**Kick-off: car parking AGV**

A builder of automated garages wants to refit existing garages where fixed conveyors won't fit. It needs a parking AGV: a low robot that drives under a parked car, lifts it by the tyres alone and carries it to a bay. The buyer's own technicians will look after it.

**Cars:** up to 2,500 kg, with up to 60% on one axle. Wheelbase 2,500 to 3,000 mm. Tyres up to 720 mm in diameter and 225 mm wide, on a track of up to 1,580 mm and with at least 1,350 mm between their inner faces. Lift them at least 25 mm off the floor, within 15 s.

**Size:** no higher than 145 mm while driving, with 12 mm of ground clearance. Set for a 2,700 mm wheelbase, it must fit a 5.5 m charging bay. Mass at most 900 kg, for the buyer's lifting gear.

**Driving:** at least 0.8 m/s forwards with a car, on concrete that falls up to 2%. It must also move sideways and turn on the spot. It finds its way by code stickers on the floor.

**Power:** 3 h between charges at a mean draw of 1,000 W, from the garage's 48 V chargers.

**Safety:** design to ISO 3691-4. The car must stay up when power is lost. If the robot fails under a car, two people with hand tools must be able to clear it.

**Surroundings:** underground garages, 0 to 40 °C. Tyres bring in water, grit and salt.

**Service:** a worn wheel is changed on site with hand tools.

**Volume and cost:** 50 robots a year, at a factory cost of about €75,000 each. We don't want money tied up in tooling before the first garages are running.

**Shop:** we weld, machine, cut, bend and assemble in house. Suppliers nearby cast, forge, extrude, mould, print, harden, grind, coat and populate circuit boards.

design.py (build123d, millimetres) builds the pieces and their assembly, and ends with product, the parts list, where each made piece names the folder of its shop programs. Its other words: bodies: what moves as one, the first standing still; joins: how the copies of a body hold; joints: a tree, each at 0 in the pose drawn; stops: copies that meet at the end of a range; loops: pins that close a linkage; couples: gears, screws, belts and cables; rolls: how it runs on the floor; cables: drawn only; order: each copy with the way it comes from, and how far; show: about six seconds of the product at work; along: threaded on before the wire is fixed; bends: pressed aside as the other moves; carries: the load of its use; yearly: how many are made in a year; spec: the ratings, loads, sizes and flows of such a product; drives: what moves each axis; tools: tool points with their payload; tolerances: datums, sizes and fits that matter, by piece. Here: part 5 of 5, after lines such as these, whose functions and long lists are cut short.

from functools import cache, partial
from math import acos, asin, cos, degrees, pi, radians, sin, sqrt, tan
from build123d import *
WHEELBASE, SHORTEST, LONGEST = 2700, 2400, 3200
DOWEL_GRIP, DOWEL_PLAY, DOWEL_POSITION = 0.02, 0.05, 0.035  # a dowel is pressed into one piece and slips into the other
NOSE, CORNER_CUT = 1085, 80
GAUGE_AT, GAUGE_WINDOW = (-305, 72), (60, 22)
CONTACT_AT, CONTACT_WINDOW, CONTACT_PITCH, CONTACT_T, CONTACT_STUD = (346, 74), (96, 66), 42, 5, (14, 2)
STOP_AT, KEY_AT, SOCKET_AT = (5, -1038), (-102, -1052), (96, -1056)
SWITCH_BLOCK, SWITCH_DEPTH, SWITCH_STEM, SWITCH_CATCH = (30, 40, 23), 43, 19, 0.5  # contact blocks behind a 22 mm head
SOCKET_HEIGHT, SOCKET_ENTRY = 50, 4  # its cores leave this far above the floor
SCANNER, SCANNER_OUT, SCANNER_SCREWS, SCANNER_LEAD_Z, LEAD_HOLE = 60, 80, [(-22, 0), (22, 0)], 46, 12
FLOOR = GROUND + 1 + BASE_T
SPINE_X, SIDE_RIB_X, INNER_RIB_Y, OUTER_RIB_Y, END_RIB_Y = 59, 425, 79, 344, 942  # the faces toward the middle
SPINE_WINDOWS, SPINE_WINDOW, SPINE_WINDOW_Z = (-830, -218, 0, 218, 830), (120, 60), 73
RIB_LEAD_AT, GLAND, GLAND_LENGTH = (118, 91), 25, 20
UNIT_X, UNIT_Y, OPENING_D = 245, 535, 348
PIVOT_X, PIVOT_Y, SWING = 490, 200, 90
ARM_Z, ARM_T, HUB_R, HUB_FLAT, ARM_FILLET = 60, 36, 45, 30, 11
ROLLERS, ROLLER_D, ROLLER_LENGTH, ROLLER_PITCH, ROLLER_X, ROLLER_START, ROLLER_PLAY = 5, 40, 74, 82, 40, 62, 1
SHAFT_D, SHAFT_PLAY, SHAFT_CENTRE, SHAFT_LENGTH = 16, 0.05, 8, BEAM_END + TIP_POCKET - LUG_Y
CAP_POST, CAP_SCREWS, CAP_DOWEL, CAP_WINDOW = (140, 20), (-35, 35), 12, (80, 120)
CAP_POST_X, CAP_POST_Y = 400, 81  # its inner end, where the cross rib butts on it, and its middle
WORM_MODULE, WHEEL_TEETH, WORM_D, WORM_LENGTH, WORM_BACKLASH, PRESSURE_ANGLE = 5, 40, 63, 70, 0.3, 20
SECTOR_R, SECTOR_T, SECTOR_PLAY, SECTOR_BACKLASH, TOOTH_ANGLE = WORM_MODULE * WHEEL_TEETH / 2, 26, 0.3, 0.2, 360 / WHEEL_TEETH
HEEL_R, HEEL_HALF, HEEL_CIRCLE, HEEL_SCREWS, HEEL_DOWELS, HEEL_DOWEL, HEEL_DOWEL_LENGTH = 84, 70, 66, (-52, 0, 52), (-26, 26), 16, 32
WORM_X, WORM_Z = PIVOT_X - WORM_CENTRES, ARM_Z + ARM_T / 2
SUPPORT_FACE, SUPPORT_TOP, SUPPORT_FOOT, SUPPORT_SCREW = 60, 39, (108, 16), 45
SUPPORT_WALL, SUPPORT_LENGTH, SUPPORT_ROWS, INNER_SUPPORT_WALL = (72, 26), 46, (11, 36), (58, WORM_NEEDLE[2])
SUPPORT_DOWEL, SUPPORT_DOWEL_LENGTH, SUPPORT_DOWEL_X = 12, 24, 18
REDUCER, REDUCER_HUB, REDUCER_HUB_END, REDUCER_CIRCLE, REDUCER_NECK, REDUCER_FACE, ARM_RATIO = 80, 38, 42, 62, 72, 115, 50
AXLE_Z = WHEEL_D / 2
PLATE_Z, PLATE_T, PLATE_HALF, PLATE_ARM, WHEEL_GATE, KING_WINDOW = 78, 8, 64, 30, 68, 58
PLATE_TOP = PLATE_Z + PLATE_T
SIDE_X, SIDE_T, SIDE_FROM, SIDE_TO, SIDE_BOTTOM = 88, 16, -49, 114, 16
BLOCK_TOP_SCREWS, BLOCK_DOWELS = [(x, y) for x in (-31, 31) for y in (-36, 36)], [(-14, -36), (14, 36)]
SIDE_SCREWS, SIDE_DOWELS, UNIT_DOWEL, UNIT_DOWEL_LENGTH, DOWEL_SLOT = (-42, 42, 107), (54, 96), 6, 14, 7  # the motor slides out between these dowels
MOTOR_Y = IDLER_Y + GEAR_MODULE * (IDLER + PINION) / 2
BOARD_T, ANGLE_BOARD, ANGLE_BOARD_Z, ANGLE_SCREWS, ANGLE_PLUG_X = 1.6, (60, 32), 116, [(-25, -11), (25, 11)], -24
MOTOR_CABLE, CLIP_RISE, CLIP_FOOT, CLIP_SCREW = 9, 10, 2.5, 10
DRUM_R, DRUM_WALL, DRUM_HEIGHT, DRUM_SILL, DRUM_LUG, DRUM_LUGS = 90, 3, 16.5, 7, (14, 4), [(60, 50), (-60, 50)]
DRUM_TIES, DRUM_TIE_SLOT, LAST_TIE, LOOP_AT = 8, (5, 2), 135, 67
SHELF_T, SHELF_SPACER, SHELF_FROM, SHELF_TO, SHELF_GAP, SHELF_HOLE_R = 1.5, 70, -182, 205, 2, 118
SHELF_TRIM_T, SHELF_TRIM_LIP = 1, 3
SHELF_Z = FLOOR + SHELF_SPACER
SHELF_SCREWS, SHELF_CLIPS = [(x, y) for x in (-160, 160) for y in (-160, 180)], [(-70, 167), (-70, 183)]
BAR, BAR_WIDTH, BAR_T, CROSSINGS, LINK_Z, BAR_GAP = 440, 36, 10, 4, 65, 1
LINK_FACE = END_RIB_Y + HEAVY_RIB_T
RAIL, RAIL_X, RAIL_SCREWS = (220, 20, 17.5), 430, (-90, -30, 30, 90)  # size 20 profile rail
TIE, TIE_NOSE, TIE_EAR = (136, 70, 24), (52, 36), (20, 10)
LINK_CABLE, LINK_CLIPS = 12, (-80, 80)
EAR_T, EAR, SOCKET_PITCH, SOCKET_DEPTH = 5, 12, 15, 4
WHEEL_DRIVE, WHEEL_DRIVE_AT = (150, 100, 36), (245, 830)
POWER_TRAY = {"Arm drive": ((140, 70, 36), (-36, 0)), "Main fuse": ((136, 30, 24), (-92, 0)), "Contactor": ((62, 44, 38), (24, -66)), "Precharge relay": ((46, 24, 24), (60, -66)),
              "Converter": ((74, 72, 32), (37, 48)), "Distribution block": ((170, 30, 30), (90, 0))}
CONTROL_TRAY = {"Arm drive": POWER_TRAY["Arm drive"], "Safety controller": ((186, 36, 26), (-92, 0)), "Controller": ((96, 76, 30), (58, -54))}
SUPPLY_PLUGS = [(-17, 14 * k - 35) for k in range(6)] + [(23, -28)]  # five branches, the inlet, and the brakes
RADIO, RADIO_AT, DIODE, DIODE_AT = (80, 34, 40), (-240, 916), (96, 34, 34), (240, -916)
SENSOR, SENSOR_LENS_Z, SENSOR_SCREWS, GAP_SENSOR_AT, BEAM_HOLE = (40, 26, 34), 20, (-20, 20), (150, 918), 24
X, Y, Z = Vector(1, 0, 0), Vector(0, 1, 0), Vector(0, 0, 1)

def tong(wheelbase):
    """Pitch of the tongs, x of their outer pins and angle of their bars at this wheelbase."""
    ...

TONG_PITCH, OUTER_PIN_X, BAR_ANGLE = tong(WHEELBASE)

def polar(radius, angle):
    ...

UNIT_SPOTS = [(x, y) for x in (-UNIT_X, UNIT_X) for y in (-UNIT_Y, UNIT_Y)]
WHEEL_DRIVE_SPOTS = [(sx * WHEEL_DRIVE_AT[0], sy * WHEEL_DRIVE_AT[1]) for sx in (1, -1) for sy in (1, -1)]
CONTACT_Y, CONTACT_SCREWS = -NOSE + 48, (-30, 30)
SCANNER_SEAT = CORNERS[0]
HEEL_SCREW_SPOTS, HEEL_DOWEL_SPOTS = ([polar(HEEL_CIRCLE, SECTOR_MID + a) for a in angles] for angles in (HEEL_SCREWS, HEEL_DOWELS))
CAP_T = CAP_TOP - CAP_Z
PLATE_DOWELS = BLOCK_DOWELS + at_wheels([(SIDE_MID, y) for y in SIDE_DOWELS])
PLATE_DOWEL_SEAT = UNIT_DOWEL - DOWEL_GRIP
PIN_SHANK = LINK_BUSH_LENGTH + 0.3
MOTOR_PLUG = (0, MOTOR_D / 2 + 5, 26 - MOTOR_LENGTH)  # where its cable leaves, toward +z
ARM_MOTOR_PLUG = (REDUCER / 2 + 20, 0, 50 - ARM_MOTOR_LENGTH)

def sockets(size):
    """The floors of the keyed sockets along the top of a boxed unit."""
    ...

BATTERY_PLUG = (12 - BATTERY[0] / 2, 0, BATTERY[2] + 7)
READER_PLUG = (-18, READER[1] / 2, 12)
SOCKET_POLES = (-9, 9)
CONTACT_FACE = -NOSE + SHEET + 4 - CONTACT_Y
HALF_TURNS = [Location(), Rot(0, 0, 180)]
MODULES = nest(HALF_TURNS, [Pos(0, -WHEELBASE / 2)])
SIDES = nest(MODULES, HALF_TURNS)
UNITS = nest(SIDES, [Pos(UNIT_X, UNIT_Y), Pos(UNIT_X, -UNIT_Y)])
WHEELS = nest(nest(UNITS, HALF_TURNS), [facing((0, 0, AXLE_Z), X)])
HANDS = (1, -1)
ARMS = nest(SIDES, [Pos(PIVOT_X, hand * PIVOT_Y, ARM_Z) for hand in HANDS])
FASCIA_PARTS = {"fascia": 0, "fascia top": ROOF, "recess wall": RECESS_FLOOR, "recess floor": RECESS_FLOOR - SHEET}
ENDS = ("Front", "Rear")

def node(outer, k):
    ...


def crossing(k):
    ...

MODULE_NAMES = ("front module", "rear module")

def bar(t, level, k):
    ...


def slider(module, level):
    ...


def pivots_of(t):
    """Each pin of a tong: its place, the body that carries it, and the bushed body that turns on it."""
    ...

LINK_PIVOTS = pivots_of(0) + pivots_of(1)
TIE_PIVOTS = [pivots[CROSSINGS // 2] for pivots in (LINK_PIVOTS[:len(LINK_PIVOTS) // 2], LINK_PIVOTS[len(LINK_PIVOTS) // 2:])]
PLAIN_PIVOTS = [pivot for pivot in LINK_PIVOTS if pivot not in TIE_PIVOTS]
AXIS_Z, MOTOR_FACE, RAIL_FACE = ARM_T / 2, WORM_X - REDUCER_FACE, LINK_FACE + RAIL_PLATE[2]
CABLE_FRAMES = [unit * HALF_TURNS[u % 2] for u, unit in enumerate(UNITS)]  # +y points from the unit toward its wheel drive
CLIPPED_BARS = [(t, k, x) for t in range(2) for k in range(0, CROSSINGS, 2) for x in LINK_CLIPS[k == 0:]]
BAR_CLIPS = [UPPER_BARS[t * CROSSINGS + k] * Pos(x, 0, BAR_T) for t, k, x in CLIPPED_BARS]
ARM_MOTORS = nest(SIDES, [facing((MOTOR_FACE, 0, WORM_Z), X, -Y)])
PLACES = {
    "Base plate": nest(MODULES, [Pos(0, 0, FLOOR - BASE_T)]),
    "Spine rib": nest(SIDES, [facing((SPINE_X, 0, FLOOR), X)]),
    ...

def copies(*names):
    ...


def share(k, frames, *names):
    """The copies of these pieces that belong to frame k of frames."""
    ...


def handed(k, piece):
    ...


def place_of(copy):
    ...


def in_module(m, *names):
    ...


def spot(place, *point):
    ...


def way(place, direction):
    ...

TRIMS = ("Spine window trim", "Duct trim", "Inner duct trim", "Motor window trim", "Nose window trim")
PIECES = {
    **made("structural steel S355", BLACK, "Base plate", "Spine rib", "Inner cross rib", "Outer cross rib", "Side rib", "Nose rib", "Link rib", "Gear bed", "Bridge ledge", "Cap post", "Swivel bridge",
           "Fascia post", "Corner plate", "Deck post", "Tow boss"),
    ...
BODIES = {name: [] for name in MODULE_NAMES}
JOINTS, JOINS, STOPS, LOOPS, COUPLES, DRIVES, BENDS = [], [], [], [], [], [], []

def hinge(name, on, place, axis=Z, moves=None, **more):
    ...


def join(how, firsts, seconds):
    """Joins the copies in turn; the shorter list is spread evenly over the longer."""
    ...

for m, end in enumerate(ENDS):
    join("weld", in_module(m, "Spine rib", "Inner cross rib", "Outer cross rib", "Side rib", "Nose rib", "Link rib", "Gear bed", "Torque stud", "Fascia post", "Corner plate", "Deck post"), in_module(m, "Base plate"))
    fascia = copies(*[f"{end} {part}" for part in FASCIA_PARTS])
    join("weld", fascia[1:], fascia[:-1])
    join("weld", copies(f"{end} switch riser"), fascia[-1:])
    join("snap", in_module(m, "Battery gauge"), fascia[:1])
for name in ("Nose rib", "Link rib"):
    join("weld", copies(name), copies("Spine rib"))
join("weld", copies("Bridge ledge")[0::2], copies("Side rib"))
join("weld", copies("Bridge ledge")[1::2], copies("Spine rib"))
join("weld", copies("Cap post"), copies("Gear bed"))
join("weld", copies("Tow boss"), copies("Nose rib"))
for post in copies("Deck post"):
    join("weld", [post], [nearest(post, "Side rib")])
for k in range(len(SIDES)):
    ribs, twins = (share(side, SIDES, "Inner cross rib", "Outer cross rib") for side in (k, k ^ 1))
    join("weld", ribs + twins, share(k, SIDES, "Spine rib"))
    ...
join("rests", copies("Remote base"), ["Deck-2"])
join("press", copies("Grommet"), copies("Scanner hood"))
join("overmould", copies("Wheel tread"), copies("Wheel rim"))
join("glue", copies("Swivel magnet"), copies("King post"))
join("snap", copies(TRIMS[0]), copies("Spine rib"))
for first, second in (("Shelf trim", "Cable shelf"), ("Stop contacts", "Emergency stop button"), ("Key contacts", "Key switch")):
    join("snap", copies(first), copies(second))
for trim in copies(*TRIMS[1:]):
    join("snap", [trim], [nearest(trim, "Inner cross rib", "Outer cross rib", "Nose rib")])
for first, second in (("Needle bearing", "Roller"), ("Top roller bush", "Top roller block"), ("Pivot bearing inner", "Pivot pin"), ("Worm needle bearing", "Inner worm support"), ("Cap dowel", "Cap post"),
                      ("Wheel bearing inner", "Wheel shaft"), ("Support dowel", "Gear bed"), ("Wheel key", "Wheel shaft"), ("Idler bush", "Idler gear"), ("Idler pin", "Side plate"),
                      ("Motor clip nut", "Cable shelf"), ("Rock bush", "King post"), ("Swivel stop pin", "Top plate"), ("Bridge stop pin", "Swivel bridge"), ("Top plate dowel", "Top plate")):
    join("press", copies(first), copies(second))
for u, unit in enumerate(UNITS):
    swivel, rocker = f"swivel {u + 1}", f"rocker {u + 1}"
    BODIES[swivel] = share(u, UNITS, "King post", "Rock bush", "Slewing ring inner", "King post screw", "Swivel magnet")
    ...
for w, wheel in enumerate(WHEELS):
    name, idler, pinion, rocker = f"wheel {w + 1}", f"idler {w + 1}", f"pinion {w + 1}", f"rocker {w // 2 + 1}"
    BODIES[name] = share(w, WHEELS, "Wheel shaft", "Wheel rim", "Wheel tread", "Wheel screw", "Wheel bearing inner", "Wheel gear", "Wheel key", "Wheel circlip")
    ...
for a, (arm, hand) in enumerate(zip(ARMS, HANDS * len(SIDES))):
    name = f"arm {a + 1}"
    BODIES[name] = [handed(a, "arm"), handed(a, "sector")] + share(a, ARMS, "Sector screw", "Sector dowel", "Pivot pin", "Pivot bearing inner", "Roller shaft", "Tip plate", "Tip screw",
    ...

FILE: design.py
# 2.4 N m rated and 7.2 peak at 3,000 rpm, through 50:1 and 40:1, 37% efficient, for both arms of a pair together; the drive limits the motor to 5.7 N m
for s, side in enumerate(SIDES):
    worms, rotor, module = f"worm shaft {s + 1}", f"arm rotor {s + 1}", MODULE_NAMES[s // 2]
    BODIES[worms] = share(s, SIDES, "Arm reducer output", "Right worm", "Left worm", "Worm bearing cone", "Worm key")
    BODIES[rotor] = share(s, SIDES, "Arm motor shaft", "Arm reducer input")
    hinge(worms, module, side * Pos(WORM_X, 0, WORM_Z), -Y)
    hinge(rotor, module, ARM_MOTORS[s])
    COUPLES.append({"follows": worms, "drive": f"arm {2 * s + 1}", "ratio": WHEEL_TEETH, "between": share(s, SIDES, "Right worm", "Right sector")})
    COUPLES.append({"follows": f"arm {2 * s + 2}", "drive": worms, "ratio": 1 / WHEEL_TEETH, "between": share(s, SIDES, "Left sector", "Left worm")})
    COUPLES.append({"follows": rotor, "drive": worms, "ratio": ARM_RATIO, "between": share(s, SIDES, "Arm reducer input", "Arm reducer output"), "unit": True})
    DRIVES.append({"joint": f"arm {2 * s + 1}", "by": share(s, SIDES, "Arm motor", "Arm motor shaft"), "rated": 1770, "peak": 4200, "speed": 9, "brake": True})

# The link is passive: the modules' own wheels set the wheelbase. A chain of bars joins the two modules, and the other pins close loops.
BUSHED = {MODULE_NAMES[m]: f"Upper lug-{2 * m + 2}" for m in range(2)}
for m, module in enumerate(MODULES):
    for k, (level, s) in enumerate((("upper", 1), ("lower", -1))):
        name, lug = slider(m, level), f"{level.capitalize()} lug-{2 * m + 1}"
        BODIES[name] = share(2 * m + k, SIDES, "Carriage", "Carriage screw") + [lug]
        BUSHED[name] = lug
        travel = [tong(wheelbase)[1] - OUTER_PIN_X for wheelbase in (LONGEST, SHORTEST)]
        joint = name if m or k else "wheelbase"
        JOINTS.append({"name": joint, "type": "slide", "on": MODULE_NAMES[m], "moves": name, "at": spot(module, s * OUTER_PIN_X, RAIL_FACE + RAIL[2] / 2, LINK_Z), "axis": way(module, s * X), "range": travel})
        STOPS.append({"joint": joint, "at": travel[0], "between": [lug] + share(2 * m + k, SIDES, "Link stop block")})
        STOPS.append({"joint": joint, "at": travel[1], "between": ["Link tie-1", f"Link pin-{CROSSINGS // 2}"]})
for t in range(2):
    for k in range(CROSSINGS):
        for level in ("upper", "lower"):
            BODIES[bar(t, level, k)] = [f"{level.capitalize()} bar-{t * CROSSINGS + k + 1}"]
        BUSHED[bar(t, "upper", k)] = BODIES[bar(t, "upper", k)][0]
for clip, (t, k, _) in enumerate(CLIPPED_BARS):
    BODIES[bar(t, "upper", k)] += share(clip, BAR_CLIPS, "Link cable clip", "Link clip screw")
for pivot, bush, nut in zip(LINK_PIVOTS, copies("Link bush"), copies("Link nut")):
    BODIES[pivot[1]] += [nut, f"Tie pin-{TIE_PIVOTS.index(pivot) + 1}" if pivot in TIE_PIVOTS else f"Link pin-{PLAIN_PIVOTS.index(pivot) + 1}"]
    BODIES[pivot[2]].append(bush)
    join("press", [bush], [BUSHED[pivot[2]]])
for t in range(2):
    pivots = pivots_of(t)
    chain = [MODULE_NAMES[t]] + [bar(t, "lower" if k % 2 else "upper", k) for k in range(CROSSINGS)] + [MODULE_NAMES[1]] * (t == 0)
    tree = list(zip(chain, chain[1:])) + [(chain[k + 1], bar(t, "upper" if k % 2 else "lower", k)) for k in range(CROSSINGS)]
    for place, *pair in pivots:
        branch = [edge for edge in tree if set(edge) == set(pair)]
        if branch:
            hinge(f"{branch[0][1]} pin", branch[0][0], place, moves=branch[0][1])
        else:
            LOOPS.append({"between": pair, "at": spot(place), "axis": [0, 0, 1]})
BODIES["link tie"] = copies("Link tie")
hinge("link tie", TIE_PIVOTS[0][1], TIE_PIVOTS[0][0] * Pos(0, 0, PIN_SHANK + TIE[2] / 2))
LOOPS.append({"between": ["link tie", TIE_PIVOTS[1][1]], "at": spot(TIE_PIVOTS[1][0], 0, 0, PIN_SHANK + TIE[2] / 2), "axis": [0, 0, 1]})

MOVING = {copy for body in BODIES.values() for copy in body}
for copy in copies(*PLACES):
    if copy not in MOVING:
        BODIES[MODULE_NAMES[place_of(copy).position.Y > 0]].append(copy)


def put(names, direction=Z, travel=60, frame=None):
    """Steps for these copies, each coming from that direction of its own, or of frame."""
    ways = {}
    for copy in names:
        ways.setdefault(tuple(way(frame or place_of(copy), direction)), []).append(copy)
    return [{"put": batch, "from": list(heading), "travel": travel} for heading, batch in ways.items()]


def group(name, steps, frame, direction, travel, **more):
    return [{"group": name, "steps": steps}, {"put": [f"@{name}"], "from": way(frame, direction), "travel": travel, **more}]


def chassis_steps(m):
    of = lambda *names: in_module(m, *names)
    steps = put(of("Base plate")) + put(of("Torque stud"), -Z)
    for s in (2 * m, 2 * m + 1):
        steps += group(f"gear bed {s + 1}", put(share(s, SIDES, "Gear bed")) + put(share(s, SIDES, "Cap post")), SIDES[s], Z, 120)
    for name in ("Spine rib", "Inner cross rib", "Outer cross rib", "Side rib", "Bridge ledge", "Nose rib", "Link rib", "Deck post", "Fascia post", "Corner plate"):
        steps += put(of(name), Z, 120, MODULES[m])
    return steps + put(of("Tow boss")) + put(of(*TRIMS), Z, 15)


def arm_steps(a):
    of = lambda *names: share(a, ARMS, *names)
    arm, out = ARMS[a], HANDS[a % 2] * Y
    steps = put([handed(a, "arm")]) + put(of("Pivot pin"), -Z, 70)
    for k, roller in enumerate(of("Roller")):
        first, second = share(a * ROLLERS + k, PLACES["Roller"], "Needle bearing")
        steps += group(roller, put([roller]) + put([first], -Z, 25) + put([second], Z, 25), arm, X, 50)
    steps += put(of("Roller shaft"), Z, SHAFT_LENGTH + 10) + put(of("Tip plate"), Z, 20) + put(of("Tip screw", "Roller shaft screw"))
    top = put(of("Top roller"))
    for block, bush, end in zip(of("Top roller block"), of("Top roller bush"), (-1, 1)):
        top += group(block, put([block]) + put([bush], Z, 20), arm, end * out, 25)
    steps += group(f"top roller {a + 1}", top, arm, Z, 30) + put(of("Top block screw"))
    for rings in zip(of("Pivot bearing inner"), of("Pivot bearing outer")):
        steps += put(rings, Z, 30)
    # The sector is slid into the worm case from the side, and the arm is lowered onto its dowels.
    sector = [{"group": f"sector {a + 1}", "steps": put([handed(a, "sector")]) + put(of("Sector dowel"))}, {"put": [f"@sector {a + 1}"], "path": [way(arm, 35 * X), [0, 0, 80]]}]
    return sector + group(f"arm {a + 1}", steps, arm, Z, 105) + put(of("Sector screw"))


def side_steps(s):
    of = lambda *names: share(s, SIDES, *names)
    drive = put(of("Arm reducer", "Arm reducer output", "Arm reducer input"), Z, 60, SIDES[s]) + put(of("Arm motor", "Arm motor shaft"), -Z) + put(of("Arm motor screw"))
    drive += put(of("Torque arm"), Y) + put(of("Reducer screw"))
    lower, upper = of("Torque buffer")
    steps = put([lower]) + group(f"arm drive {s + 1}", drive, SIDES[s], Z, 110)
    for a in (2 * s, 2 * s + 1):
        at, out = lambda *names: share(a, ARMS, *names), HANDS[a % 2] * Y
        screws, dowels = at("Support screw"), at("Support dowel")
        steps += put(dowels[:2]) + group(f"inner support {a + 1}", put(at("Inner worm support")) + put(at("Worm needle bearing"), Z, 25), SIDES[s], Z, 100) + put(screws[:2])
        worm = put([handed(a, "worm")]) + put(at("Worm bearing cone", "Worm bearing cup"), Z, 35) + put(at("Worm key"), Z, 10)
        steps += [{"group": f"worm {a + 1}", "steps": worm}, {"put": [f"@worm {a + 1}"], "path": [way(SIDES[s], 360 * out), [0, 0, 110]]}]
        outer = put(at("Worm support")) + put(at("Worm shim"), -Z, 25)
        steps += [{"group": f"outer support {a + 1}", "steps": outer}, {"put": [f"@outer support {a + 1}"], "path": [way(SIDES[s], 29 * out), [0, 0, 100]]}] + put(dowels[2:]) + put(screws[2:])
        case = put([handed(a, "worm case")]) + put(at("Nipple insert", "Tooth wiper"), Z, 25) + put(at("Grease nipple"), Z, 25)
        steps += [{"group": f"worm case {a + 1}", "steps": case}, {"put": [f"@worm case {a + 1}"], "path": [way(SIDES[s], 100 * X), [0, 0, 100]]}]
        steps += [{"put": at("Worm case back"), "path": [way(SIDES[s], -45 * X), [0, 0, 100]]}] + put(at("Worm case screw"))
    steps += put([upper]) + put(of("Torque washer")) + put(of("Torque nut"))
    steps += put(of("Pivot block")) + put(of("Pivot block screw")) + put(of("Tyre sensor")) + put(of("Tyre sensor screw")) + arm_steps(2 * s) + arm_steps(2 * s + 1)
    steps += put(of("Worm cover"), Z, 100) + put(of("Worm cover screw, thread lock"))
    return steps + put(of("Stop post")) + put(of("Cap dowel")) + put(of("Pivot cap")) + put(of("Cap screw", "Stop post screw"), Z, 100)


def unit_steps(u):
    of = lambda *names: share(u, UNITS, *names)
    steps = put(of("Axle block")) + put(of("Top plate")) + put(of("Top plate dowel", "Swivel stop pin")) + put(of("Top plate screw")[:len(BLOCK_TOP_SCREWS)])
    post = put(of("King post")) + put(of("Rock bush")) + put(of("Swivel magnet")) + put(of("Slewing ring inner", "Slewing ring outer")) + put(of("King post screw"), Z, 20)
    steps += group(f"king post {u + 1}", post, UNITS[u], Z, 70) + put(of("Rock pin"), Z, 100) + put(of("Rock pin screw"), Z, 40)
    # Each wheel is built into a cassette with its side plate, gears and motor. For a new tread it slides out whole, and the rim comes off over the inner bearing.
    for w in (2 * u, 2 * u + 1):
        at = lambda *names: share(w, WHEELS, *names)
        rings = list(zip(at("Wheel bearing inner"), at("Wheel bearing outer")))
        wheel = put(at("Wheel shaft")) + put(rings[0], -Z, 20) + put(rings[1], Z, 45)
        wheel += group(f"tyre {w + 1}", put(at("Wheel rim")) + [{"put": at("Wheel tread"), "in_place": "poured"}], WHEELS[w], -Z, 70) + put(at("Wheel screw"))
        cassette = put(at("Side plate")) + put(at("Idler pin"), -Z) + group(f"wheel {w + 1}", wheel, WHEELS[w], -Z, 45)
        cassette += put(at("Travel motor", "Travel motor shaft"), -Z, 45) + put(at("Travel motor screw")) + put(at("Wheel key"), Z, 6) + put(at("Wheel gear", "Pinion"), Z, 25)
        cassette += put(at("Wheel circlip"), X, 20) + put(at("Pinion washer"), Z, 10) + put(at("Pinion screw, thread lock"))
        cassette += group(f"idler {w + 1}", put(at("Idler gear")) + put(at("Idler bush")), WHEELS[w], Z, 30) + put(at("Gear cover"), Z, 30) + put(at("Gear cover screw"), Z, 30)
        steps += [{"group": f"cassette {w + 1}", "steps": cassette}, {"put": [f"@cassette {w + 1}"], "path": [way(WHEELS[w], 20 * Z), [0, 0, -80]]}]
    steps += put(of("Top plate screw")[len(BLOCK_TOP_SCREWS):]) + put(of("Cable drum"), Z, 30) + put(of("Cable drum screw"), Z, 30)
    shelf = put(of("Cable shelf")) + put(of("Shelf trim", "Motor clip nut", "Motor cable clip"), Z, 10) + put(of("Motor clip screw"), Z, 15)
    bay = put(of("Shelf spacer")) + group(f"shelf {u + 1}", shelf, UNITS[u], Z, 110) + put(of("Shelf screw"))
    bay += group(f"bridge {u + 1}", put(of("Swivel bridge")) + put(of("Bridge stop pin"), Z, 35), UNITS[u], Z, 40) + put(of("Bridge screw"))
    return bay + group(f"drive unit {u + 1}", steps, UNITS[u], -Z, 120) + put(of("Slewing ring screw"))


def fitting_out_steps(m):
    of = lambda *names: in_module(m, *names)
    panel, top, wall, floor = ([f"{ENDS[m]} {part}-1"] for part in FASCIA_PARTS)
    steps = []
    for names in (["Camera spacer", "Angle encoder board"], ["Angle board screw", "Power tray", "Control tray", "Battery", "Wheel drive", "Floor camera", "Radio", "Charging diode", "Gap sensor", "Contact block"],
                  ["Tray screw", "Battery screw", "Floor unit screw", "Camera screw"], ["Board spacer", *{**POWER_TRAY, **CONTROL_TRAY}], ["Tray unit screw", "Supply board"], ["Supply board screw"]):
        steps += put(of(*names), Z, 110, MODULES[m])
    steps += put(of("Charging contact")) + put(of("Contact screw"))
    fascia = put(top) + put(wall, -Z) + put(panel, -Z) + group(f"recess floor {m + 1}", put(floor) + put(copies(f"{ENDS[m]} switch riser")), MODULES[m], -Z, 60)
    fascia += put(of("Emergency stop button", "Emergency stop mushroom", "Key switch", "Charging socket"), Z, 100) + put(of("Panel nut", "Socket screw"), Z, 30) + put(of("Socket nut", "Battery gauge"), Z, 30)
    fascia += put(of("Stop contacts", "Key contacts"), -Z)
    steps += group(f"fascia {m + 1}", fascia, MODULES[m], -Y, 150) + put(of("Fascia screw, thread lock")) + put(of("Scanner hood"), -Y) + put(of("Hood screw", "Grommet", "Tow plug"), Z, 20)
    steps += put(of("Laser scanner"), -Y, 80) + put(of("Scanner screw"), Z, 12)
    steps += put(of("Rail plate", "Anchor block", "Link cable gland")) + put(of("Rail", "Carriage")) + put(of("Rail plate screw", "Anchor block screw"))
    covered = of("Rail screw")[2::len(RAIL_SCREWS)]  # the carriages are slid off these
    steps += put([screw for screw in of("Rail screw") if screw not in covered], Z, 40)
    steps += [{**put(covered, Z, 40)[0], "aside": {carriage: way(place_of(carriage), -60 * X) for carriage in of("Carriage")}}]
    return steps + put(of("Link stop block")) + put(of("Stop block screw"), Z, 90)


def module_steps(m):
    steps = chassis_steps(m) + side_steps(2 * m) + side_steps(2 * m + 1)
    return steps + [step for u in range(4 * m, 4 * m + 4) for step in unit_steps(u)] + fitting_out_steps(m)

LINK_STEPS = (put(copies("Upper bar", "Upper lug")) + put(copies("Link bush"), -Z) + put(copies("Lower bar", "Lower lug"), -Z) + put(copies("Link tie"), Z, 80)
              + put(copies("Link pin", "Tie pin"), Z, 80) + put(copies("Link nut", "Link cable clip"), Z, 25) + put(copies("Link clip screw"), Z, 25))
LUG_STEPS = [{"put": [screw for screw in in_module(m, "Carriage screw", "Anchor lug screw") if (place_of(screw).position.Z - LINK_Z) * up > 0], "path": [way(module, 22 * Y), [0, 0, 60 * up]]}
             for m, module in enumerate(MODULES) for up in (1, -1)]
ORDER = (module_steps(0) + module_steps(1) + group("link", LINK_STEPS, Location(), Z, 120) + LUG_STEPS
         + put(copies("Deck"), Z, 120) + put(copies("Deck screw, thread lock")) + put(copies("Remote base", "Remote case", "Remote panel", "Remote guard", "Remote stop button")))

BEND, CABLE_LEVEL, NOSE_LANE = 3.5, 78, -968  # bend radius in diameters; the height at which leads clear the units; the lane behind the fascia
# x and z of each cable's lane between the spine ribs
LANES = {"battery plus": (12, 85), "battery minus": (24, 85), "far arm drive": (0, 85), "charging plus": (12, 85), "charging minus": (24, 85), "key": (-38, 57), "tow": (-38, 64),
         "24 V": (-10, 71), "scanner": (-38, 78), "camera": (-20, 60), "radio": (-28, 60), "radio stop": (-38, 68), "stop": (-38, 71), "coil": (0, 71), "precharge": (0, 64),
         "chain out": (-10, 71), "chain back": (12, 66), "chain on": (12, 66), "link 1": (22, 78), "link 2": (-26, 78),
         "wheel drive 1": (0, 76), "wheel drive 2": (-12, 86), "wheel drive 3": (36, 84), "wheel drive 4": (36, 84)}
CORE, CHARGE_CORE, ARM_SUPPLY, WHEEL_SUPPLY, CHAIN = 8, 7, 11, 9, 8  # one core of 16 and of 10 mm2; cables of 2 x 4 and 2 x 2.5 mm2; the drives' control chain


def laid(d, corners, bodies, frame=Location()):
    """A cable from corner to corner, with round bends; bodies names what carries each corner, and the last name holds for the rest."""
    points = [Vector(*corner) for corner in corners]
    legs = [(b - a).normalized() for a, b in zip(points, points[1:])]
    through = [(0, points[0], legs[0])]
    for k, (before, after) in enumerate(zip(legs, legs[1:]), 1):
        half = radians(before.get_angle(after)) / 2
        if half > 0.01:
            setback, rise = BEND * d * tan(half), BEND * d * (1 / cos(half) - 1)
            through += [(k, points[k] - before * setback, before), (k, points[k] + (after - before).normalized() * rise, (before + after).normalized()), (k, points[k] + after * setback, after)]
        else:
            through.append((k, points[k], after))
    through.append((len(legs), points[-1], legs[-1]))
    return {"d": d, "finish": "black rubber", "through": [[bodies[min(k, len(bodies) - 1)], spot(frame, *point), way(frame, heading)] for k, point, heading in through]}


def local(name, k, *point):
    """A point of the front module's copy k of this piece, in the module's coordinates."""
    return tuple(spot(MODULES[0].inverse() * PLACES[name][k], *point))


UNIT_SIZES = {**{name: unit[0] for name, unit in {**POWER_TRAY, **CONTROL_TRAY}.items()}, "Wheel drive": WHEEL_DRIVE, "Radio": RADIO, "Charging diode": DIODE}


def plug(name, number, copy=0):
    """A socket of a boxed unit, or a plug of the supply board."""
    return local(name, copy, *((*SUPPLY_PLUGS[number], BOARD_T) if name == "Supply board" else sockets(UNIT_SIZES[name])[number]))


def rising(end, d):
    """The corners from a terminal outward; from a bare socket the cable rises until it can bend."""
    return end if isinstance(end, list) else [end, (*end[:2], max(CABLE_LEVEL, end[2] + (BEND + 0.8) * d))]


def jumper(d, first, second):
    first, second = rising(first, d), rising(second, d)
    level = max(first[-1][2], second[-1][2])
    return d, [first[0], (*first[1][:2], level), (*second[1][:2], level), second[0]]


def in_duct(end, x, z):
    """Where a cable that comes from this end meets its lane between the spine ribs."""
    y = end[-1][1]
    window = min(SPINE_WINDOWS, key=lambda at: abs(at - y))
    return x, NOSE_LANE if y < -END_RIB_Y else window + 0.35 * (y - window), z


def ducted(d, first, second, x, z):
    first, second = rising(first, d), rising(second, d)
    return d, [*first, in_duct(first, x, z), in_duct(second, x, z), *second[::-1]]


def battery_lead(k, pole):
    x, y, z = BATTERY_PLUG
    return [local("Battery", k, x, y + pole * CORE, z)]


def switch_lead(at, z=FLOOR + 9):
    return [(at[0], at[1] + SWITCH_BLOCK[1] / 2, z), (at[0], NOSE_LANE, z)]


def link_lead(side):
    return [(side * RIB_LEAD_AT[0], y, RIB_LEAD_AT[1]) for y in (LINK_FACE + GLAND_LENGTH + 12, END_RIB_Y - 72)]


def wheel_drive_at(x, y):
    """The sockets of the wheel drive of the unit at (x, y), from the spine outward."""
    copy = WHEEL_DRIVE_SPOTS.index((x, WHEEL_DRIVE_AT[1] * y / UNIT_Y))
    return sorted((plug("Wheel drive", k, copy) for k in range(len(sockets(WHEEL_DRIVE)))), key=lambda point: abs(point[0]))


def module_cables():
    """The diameter and corners of each cable that stays inside a module."""
    fuse, block, safety, diode = (partial(plug, name) for name in ("Main fuse", "Distribution block", "Safety controller", "Charging diode"))
    scanner = [tuple(spot(SCANNER_SEAT, 0, y, SCANNER_LEAD_Z)) for y in (SCANNER / 2 - SCANNER_OUT, 112)]
    low, high, behind, contacts = FLOOR + 10, 88, -1010, CONTACT_Y + CONTACT_FACE + 30
    drives = [wheel_drive_at(*at) for at in UNIT_SPOTS]
    gap, camera = local("Gap sensor", 0, -SENSOR[0] / 2, 0, 12), local("Floor camera", 0, READER_PLUG[0], READER_PLUG[1] - SOCKET_DEPTH, READER_PLUG[2])
    runs = [
        ducted(CORE, battery_lead(0, 1), fuse(6), *LANES["battery plus"]),
        ducted(CORE, battery_lead(0, -1), block(10), *LANES["battery minus"]),
        jumper(CORE, fuse(0), plug("Contactor", 2)),
        jumper(CORE, plug("Contactor", 0), block(0)),
        jumper(6, fuse(7), block(7)),
        jumper(4, fuse(1), plug("Precharge relay", 2)),
        jumper(4, plug("Precharge relay", 0), plug("Contactor", 1)),
        jumper(ARM_SUPPLY, block(4), plug("Arm drive", 3)),
        ducted(ARM_SUPPLY, block(6), plug("Arm drive", 3, 1), *LANES["far arm drive"]),
        ducted(CHARGE_CORE, [*rising(diode(0), CHARGE_CORE), (140, -865, high)], fuse(2), *LANES["charging plus"]),
        ducted(CHARGE_CORE, [*rising(diode(1), CHARGE_CORE), (150, -855, high)], block(3), *LANES["charging minus"]),
        ducted(5, switch_lead(KEY_AT, FLOOR + 7), fuse(3), *LANES["key"]),
        (4, [(KEY_AT[0] - SWITCH_BLOCK[0] / 2, KEY_AT[1], low), (-200, KEY_AT[1], low), (-250, behind, GAUGE_AT[1]), (GAUGE_AT[0], behind, GAUGE_AT[1]), (GAUGE_AT[0], 22 - NOSE, GAUGE_AT[1])]),
        jumper(6, fuse(8), plug("Converter", 3)),
        ducted(7, plug("Converter", 1), plug("Supply board", 5), *LANES["24 V"]),
        jumper(6, plug("Supply board", 0), plug("Controller", 2)),
        jumper(6, plug("Supply board", 1), safety(11)),
        jumper(6, plug("Supply board", 2), plug("Arm drive", 8, 1)),
        jumper(6, plug("Supply board", 6), plug("Arm drive", 4, 1)),
        (5, [camera, (camera[0], SPINE_WINDOWS[0] + 40, camera[2]), (camera[0], SPINE_WINDOWS[0] + 90, LANES["camera"][1]),
             *ducted(5, [camera], plug("Supply board", 3), *LANES["camera"])[1][2:]]),
        ducted(5, [*rising(plug("Radio", 4), 5), (-140, 875, CABLE_LEVEL + 3)], plug("Supply board", 4), *LANES["radio"]),
        # The stop circuit
        ducted(5, switch_lead(STOP_AT), safety(8), *LANES["stop"]),
        ducted(5, switch_lead(KEY_AT, FLOOR + 12), safety(9), *LANES["tow"]),
        ducted(6.5, scanner, safety(7), *LANES["scanner"]),
        ducted(5, [*rising(plug("Radio", 3), 5), (-150, 868, CABLE_LEVEL + 3)], safety(4), *LANES["radio stop"]),
        ducted(5, safety(6), plug("Contactor", 3), *LANES["coil"]),
        ducted(5, safety(3), plug("Precharge relay", 1), *LANES["precharge"]),
        jumper(5, safety(2), plug("Arm drive", 0, 1)),
        ducted(CHAIN, plug("Arm drive", 1, 1), drives[1][3], *LANES["chain out"]),
        (CHAIN, [*rising(drives[1][6], CHAIN), (0, WHEEL_DRIVE_AT[1] + 35, high), *rising(drives[3][6], CHAIN)[::-1]]),
        ducted(CHAIN, drives[3][3], plug("Arm drive", 2), *LANES["chain back"]),
        ducted(CHAIN, plug("Arm drive", 1), drives[2][3], *LANES["chain on"]),
        (CHAIN, [*rising(drives[2][6], CHAIN), (0, 35 - WHEEL_DRIVE_AT[1], high + 7), *rising(drives[0][6], CHAIN)[::-1]]),
        (4, [gap, (gap[0], gap[1] - 30, gap[2]), (gap[0], gap[1] - 30, CABLE_LEVEL), *rising(drives[3][2], 4)[::-1]]),
    ]
    for k, (pole, end) in enumerate(((1, fuse(4)), (-1, block(5)))):
        start = battery_lead(1, pole)
        runs.append((CORE, [*start, (0, *start[0][1:]), *rising(end, CORE)[::-1]]))
        x, inlet = CONTACT_AT[0] - pole * CORE, diode(4 + k)
        runs.append((CHARGE_CORE, [(x, contacts, high), (x, contacts + 26, high), (*inlet[:2], high), inlet]))
        entry, under, inlet = local("Charging socket", 0, SOCKET_POLES[k], 0, SOCKET_ENTRY), FLOOR + 6, diode(2 + k)
        runs.append((CHARGE_CORE, [entry, (*entry[:2], under), (inlet[0], entry[1] + 22 * (1 - k), under), (inlet[0], NOSE_LANE, high), (*inlet[:2], high), inlet]))
    for k, ((x, y), number) in enumerate(zip(UNIT_SPOTS, (2, 8, 1, 9))):
        supply, angle = drives[k][:2]
        side, top = x / UNIT_X, ANGLE_BOARD_Z + BOARD_T + 2
        runs.append(ducted(WHEEL_SUPPLY, block(number), supply, *LANES[f"wheel drive {k + 1}"]))
        runs.append((4, [(x + side * ANGLE_PLUG_X, y, top), (side * 44, y, top), (side * 44, angle[1] - 35 * y / UNIT_Y, 96), (*angle[:2], 96), angle]))
    for s, side in enumerate((1, -1)):
        for d, along, number in ((10, 8, 5), (6, -8, 6)):
            start = local("Arm motor", s, *ARM_MOTOR_PLUG[:2], ARM_MOTOR_PLUG[2] + along)
            runs.append((d, [start, (start[0], -side * 105, WORM_Z), (start[0], -side * 140, 60 + 4.4 * d), *rising(plug("Arm drive", number, s), d)[::-1]]))
        sensor = local("Tyre sensor", s, -SENSOR[0] / 2, 0, 12)
        under_worm = [(side * x, side * y, z) for x, y, z in ((425, 0, sensor[2]), (425, -62, sensor[2]), (205, -62, sensor[2]), (205, -125, CABLE_LEVEL))]
        runs.append((4, [sensor, *under_worm, *rising(plug("Arm drive", 7, s), 4)[::-1]]))
    return runs


def round_drum(radius, start, end, z):
    """The corners of a cable that lies round the drum."""
    count = round(abs(end - start) / 20)
    return [(*polar(radius / cos(radians((end - start) / count / 2)), start + (end - start) * k / count), z) for k in range(count + 1)]


def motor_cables(u):
    """Each is tied round the drum as far as LAST_TIE, turns back in a loop that rolls 37 degrees either way on the shelf, and is clipped there."""
    level, loose = (z + MOTOR_CABLE / 2 + 0.2 for z in (PLATE_TOP + DRUM_SILL, SHELF_Z + SHELF_T + SHELF_TRIM_T))
    clipped = SHELF_Z + SHELF_T + CLIP_RISE
    first, second = (DRUM_R + layer * (MOTOR_CABLE + 0.6) for layer in (0.5, 1.5))
    rocker, module, drive_y = f"rocker {u + 1}", MODULE_NAMES[u // 4], WHEEL_DRIVE_AT[1] - UNIT_Y
    gate = degrees(asin(MOTOR_Y / first)) - 2
    ties = (round_drum(first, gate + 180, LAST_TIE, level), round_drum(first, gate, gate - 135, level) + round_drum(second, gate + 195, LAST_TIE, level))
    for side, tied, radius, (clip_x, clip_y), socket in zip((-1, 1), ties, (first, second), SHELF_CLIPS[::-1], sockets(WHEEL_DRIVE)[5:3:-1]):
        start = (side * (SIDE_X + MOTOR_PLUG[2]), side * MOTOR_Y, AXLE_Z + MOTOR_PLUG[1])
        fast = [start, (-side * 14, *start[1:]), (side * 6, start[1], level), *tied]
        turn = [tuple(spot(Rot(0, 0, LOOP_AT), r, (radius - clip_y) / 2, loose)) for r in (radius, clip_y + 4)]
        loop = [*round_drum(radius, LAST_TIE - 20, LOOP_AT + 10, loose), *turn, (35, clip_y, loose), (-20, clip_y, loose), (clip_x + 25, clip_y, clipped)]
        back_x, back_y = clip_x - 45 - 6 * side, drive_y - 38 + 8 * side
        home = [(back_x, clip_y, clipped), (back_x, back_y, clipped), (socket[0], drive_y, clipped), (socket[0], drive_y, FLOOR + socket[2])]
        yield laid(MOTOR_CABLE, fast + loop + home, [rocker] * len(fast) + [module], CABLE_FRAMES[u])


def link_cable(t):
    """It zigzags along tong t: the first joins the two safety controllers, the second the two fuse boxes."""
    z, far, end = RIB_LEAD_AT[1], MODULES[0].inverse() * MODULES[1], (plug("Safety controller", 5), plug("Main fuse", 5))[t]
    near_end = ducted(LINK_CABLE, end, link_lead(1), *LANES[f"link {t + 1}"])[1]
    far_end = ducted(LINK_CABLE, link_lead(-1), end, *LANES[f"link {t + 1}"])[1]
    corners = [spot(MODULES[0], *p) for p in near_end] + [(RIB_LEAD_AT[0], crossing(0)[1] + 10, z)]
    bodies = [MODULE_NAMES[t]] * len(corners)
    for k in range(CROSSINGS):
        level, out = ("lower", -1) if k % 2 else ("upper", 1)
        along = (40 if k == 0 else -105, 147 if k == CROSSINGS - 1 else 105)
        x, y = node(out > 0, k + 1)
        turn = [(x - 15 if out > 0 else x + 40, y + s * 47, z) for s in (-1, 1)] * (k < CROSSINGS - 1)
        corners += [(*spot(PLACES[f"{level.capitalize()} bar"][k], out * reach, 0, 0)[:2], z) for reach in along] + turn
        bodies += [bar(t, level, k)] * (2 + bool(turn)) + [bar(t, "upper" if k % 2 else "lower", k + 1)] * bool(turn)
    corners += [spot(MODULES[0] * far, *p) for p in far_end]
    return laid(LINK_CABLE, corners, bodies + [MODULE_NAMES[1 - t]], HALF_TURNS[t])


CABLES = ([laid(d, corners, [name], module) for name, module in zip(MODULE_NAMES, MODULES) for d, corners in module_cables()]
          + [cable for u in range(len(UNITS)) for cable in motor_cables(u)] + [link_cable(t) for t in range(2)])

CAR_KG = 2500
PAIRS = [f"arm {2 * s + 1}" for s in range(len(SIDES))]
SWIVELS = [f"swivel {u + 1}" for u in range(len(UNITS))]
DOWEL_HOLES = {
    "Top plate": (PLATE_DOWEL_SEAT, [(x, y, PLATE_T / 2) for x, y in PLATE_DOWELS]),
    "Axle block": (UNIT_DOWEL + DOWEL_PLAY, [(x, y, PLATE_Z - 4) for x, y in BLOCK_DOWELS]),
    "Pivot cap": (CAP_DOWEL + DOWEL_PLAY, [(0, s * CAP_POST_Y, CAP_T / 2) for s in HANDS]),
    "Worm support": (SUPPORT_DOWEL + DOWEL_PLAY, [(s * SUPPORT_DOWEL_X, SUPPORT_ROWS[1], SUPPORT_FOOT[1] / 2) for s in (-1, 1)]),
    "Inner worm support": (SUPPORT_DOWEL + DOWEL_PLAY, [(s * SUPPORT_DOWEL_X, 0, SUPPORT_FOOT[1] / 2) for s in (-1, 1)]),
    **{f"{side} arm": (HEEL_DOWEL + DOWEL_PLAY, [(x, hand * y, ARM_T - 4) for x, y in HEEL_DOWEL_SPOTS]) for side, hand in zip(("Right", "Left"), HANDS)},
    **{f"{side} sector": (HEEL_DOWEL - DOWEL_GRIP, [(*polar(HEEL_CIRCLE, a), SECTOR_T / 2) for a in HEEL_DOWELS]) for side in ("Right", "Left")},
}

product = {
    "name": "Car parking AGV: two linked modules with eight tyre-clamping arms",
    "yearly": 50,
    "pieces": PIECES,
    "bodies": BODIES,
    "joins": JOINS,
    "joints": JOINTS,
    "stops": STOPS,
    "loops": LOOPS,
    "couples": COUPLES,
    "drives": DRIVES,
    "bends": BENDS,
    "rolls": {"along": [0, 1, 0], "wheels": [[f"wheel {w + 1}", tread] for w, tread in enumerate(copies("Wheel tread"))]},
    "tools": [{"on": roller, "at": spot(place_of(roller), 0, 0, ROLLER_LENGTH / 2), "payload_kg": CAR_KG / len(ARMS)} for roller in copies("Roller")[3::ROLLERS]],
    "carries": [{"on": copies("Roller")[2::ROLLERS] + copies("Roller")[3::ROLLERS], "newtons": round(CAR_KG * 9.81)}],
    # Each module has the same electrics, in units that are sealed to IP65.
    # 48 V, 80 A: two 22 Ah packs, each fused 60 A at its terminal > main fuse > contactor > distribution block, which fuses each drive's cable; plus and
    #   minus are single cores of 16 mm2. The packs take the braking current, and are charged to 90% to leave room for it.
    # Precharge: the relay and the contactor each have a coil lead from the safety controller. After a reset it closes the relay, which fills the drives through
    #   10 ohms (5 A, 0.5 s); it closes the contactor once they report 90% of the packs' voltage, or gives up after 2 s. Both are open after a stop and with the key off.
    # Charging, 35 A in cores of 10 mm2: contacts and socket, each through an ideal diode of its own > 40 A fuse in the fuse box. Each is dead while the other is used.
    # 48 V, 10 A: control fuse > converter. The key switches only its enable input and the battery gauge (0.1 A).
    # 24 V, 10 A: converter > 2 x 1.5 mm2 > supply board, which joins the CAN bus and fuses six branches, 160 W in all: controller 8 W; safety controller with
    #   scanner and both coils 20 W; the logic and encoders of ten axes, with their sensors, 44 W; ten brakes 78 W; floor camera 6 W; radio 4 W.
    # Arm drives, 2: 2 x 4 mm2 from the distribution block (fused 30 A, 50 A for 4 s). Each feeds one arm motor (3 x 4 mm2), has a second cable for its
    #   brake and absolute encoder, and reads one tyre sensor. The two run in step, and a fault in one stops both, so that no side lifts alone.
    # Wheel drives, 4: 2 x 2.5 mm2 from the distribution block (fused 20 A, 40 A for 3 s). Each feeds two travel motors, with their brakes and encoders, through
    #   a high-flex hybrid cable each (3 x 1 mm2 and two pairs), and one angle encoder board (5 V, 20 mA). One also reads the gap sensor, which measures the wheelbase.
    # Stop: button, scanner, the remote's receiver, the key's tow contacts and the other module each have a two-channel cable to the safety controller. One chain of
    #   cables takes its outputs, CAN and the two 24 V branches (0.75 mm2 each) through all six drives: they brake, and after 1 s safe torque off, the contactor and
    #   the brakes' current drop (stop category 1). The worms hold the car. The contactor's mirror contact is read back. After a button or the remote has stopped
    #   it, the robot waits for the remote's start button or the key; after a scanner, it goes on 2 s after the field is clear.
    # Fields: the safety controller reads the wheels' safe speeds and the arms' safe angles from the drives, checks each swivel's angle against its two wheels,
    #   and chooses the scanner's field set through eight more cores of its cable. It stops the robot at any speed or heading that the set doesn't cover.
    #   Empty: the robot's outline and 0.1 m, and 0.7 m the way it goes. Loaded: the same round the car (+-910), with tyres and open arms cut out.
    #   Under a car, arms folded, 0.3 m/s at most: +-620, which passes between the tyres, and 0.2 m ahead. Arms swinging, wheels standing: their sweep is cut out.
    #   Sideways or turning with a car, 0.3 m/s at most, as the tyres shade part of the flank: 0.3 m beyond the car's side.
    # Towing: with the key at tow, the safety controller keeps torque off and the arm brakes shut. It opens the wheel brakes only while a lever of the remote is held,
    #   and shuts them at either button, at the remote's stop and above 0.3 m/s. The eye in either tow boss pulls 0.5 kN rolling, and bears 19 kN if all wheels skid.
    # Rescue: with flat packs the robot runs from a charger at either socket. If an arm drive fails, that tyre is jacked clear of its arms, the other pairs are folded,
    #   and the robot leaves toward that axle's end. In the open, deck off, 24 V on that motor's own plug frees its brake, and its worm is wound by hand.
    #   Dead swivels are turned by hand and pinned; eyes in the eight bridges lift the robot, and a toe jack goes under each gear bed.
    # Link: one cable joins the safety controllers (two channels each way, CAN). The other joins the fuse boxes (2 x 4 mm2, fused 25 A at each end, and the key's line),
    #   so that either end charges all four packs.
    # Cables end in keyed, screw-locked plugs that grip their sheath; the plugs are not drawn
    "cables": CABLES,
    "tolerances": {name: {"features": [{"at": list(at), "d": d, "position": DOWEL_POSITION} for at in spots]} for name, (d, spots) in DOWEL_HOLES.items()},
    "order": ORDER,
    "show": [{"move": {"roll": 700}, "seconds": 1.2}, {"move": {"wheelbase": -45}, "seconds": 1}, {"move": dict.fromkeys(PAIRS, SWING), "seconds": 1.6},
             {"move": {"roll": 0}, "seconds": 1.2}, {"move": dict.fromkeys(SWIVELS, 90), "seconds": 0.7}, {"move": dict.fromkeys(PAIRS + SWIVELS + ["wheelbase"], 0), "seconds": 1.5}],
    "spec": {"size": [4980, 1210, None], "grams": 700000, "volts": 48, "watts": 1000, "run_hours": 3},
}
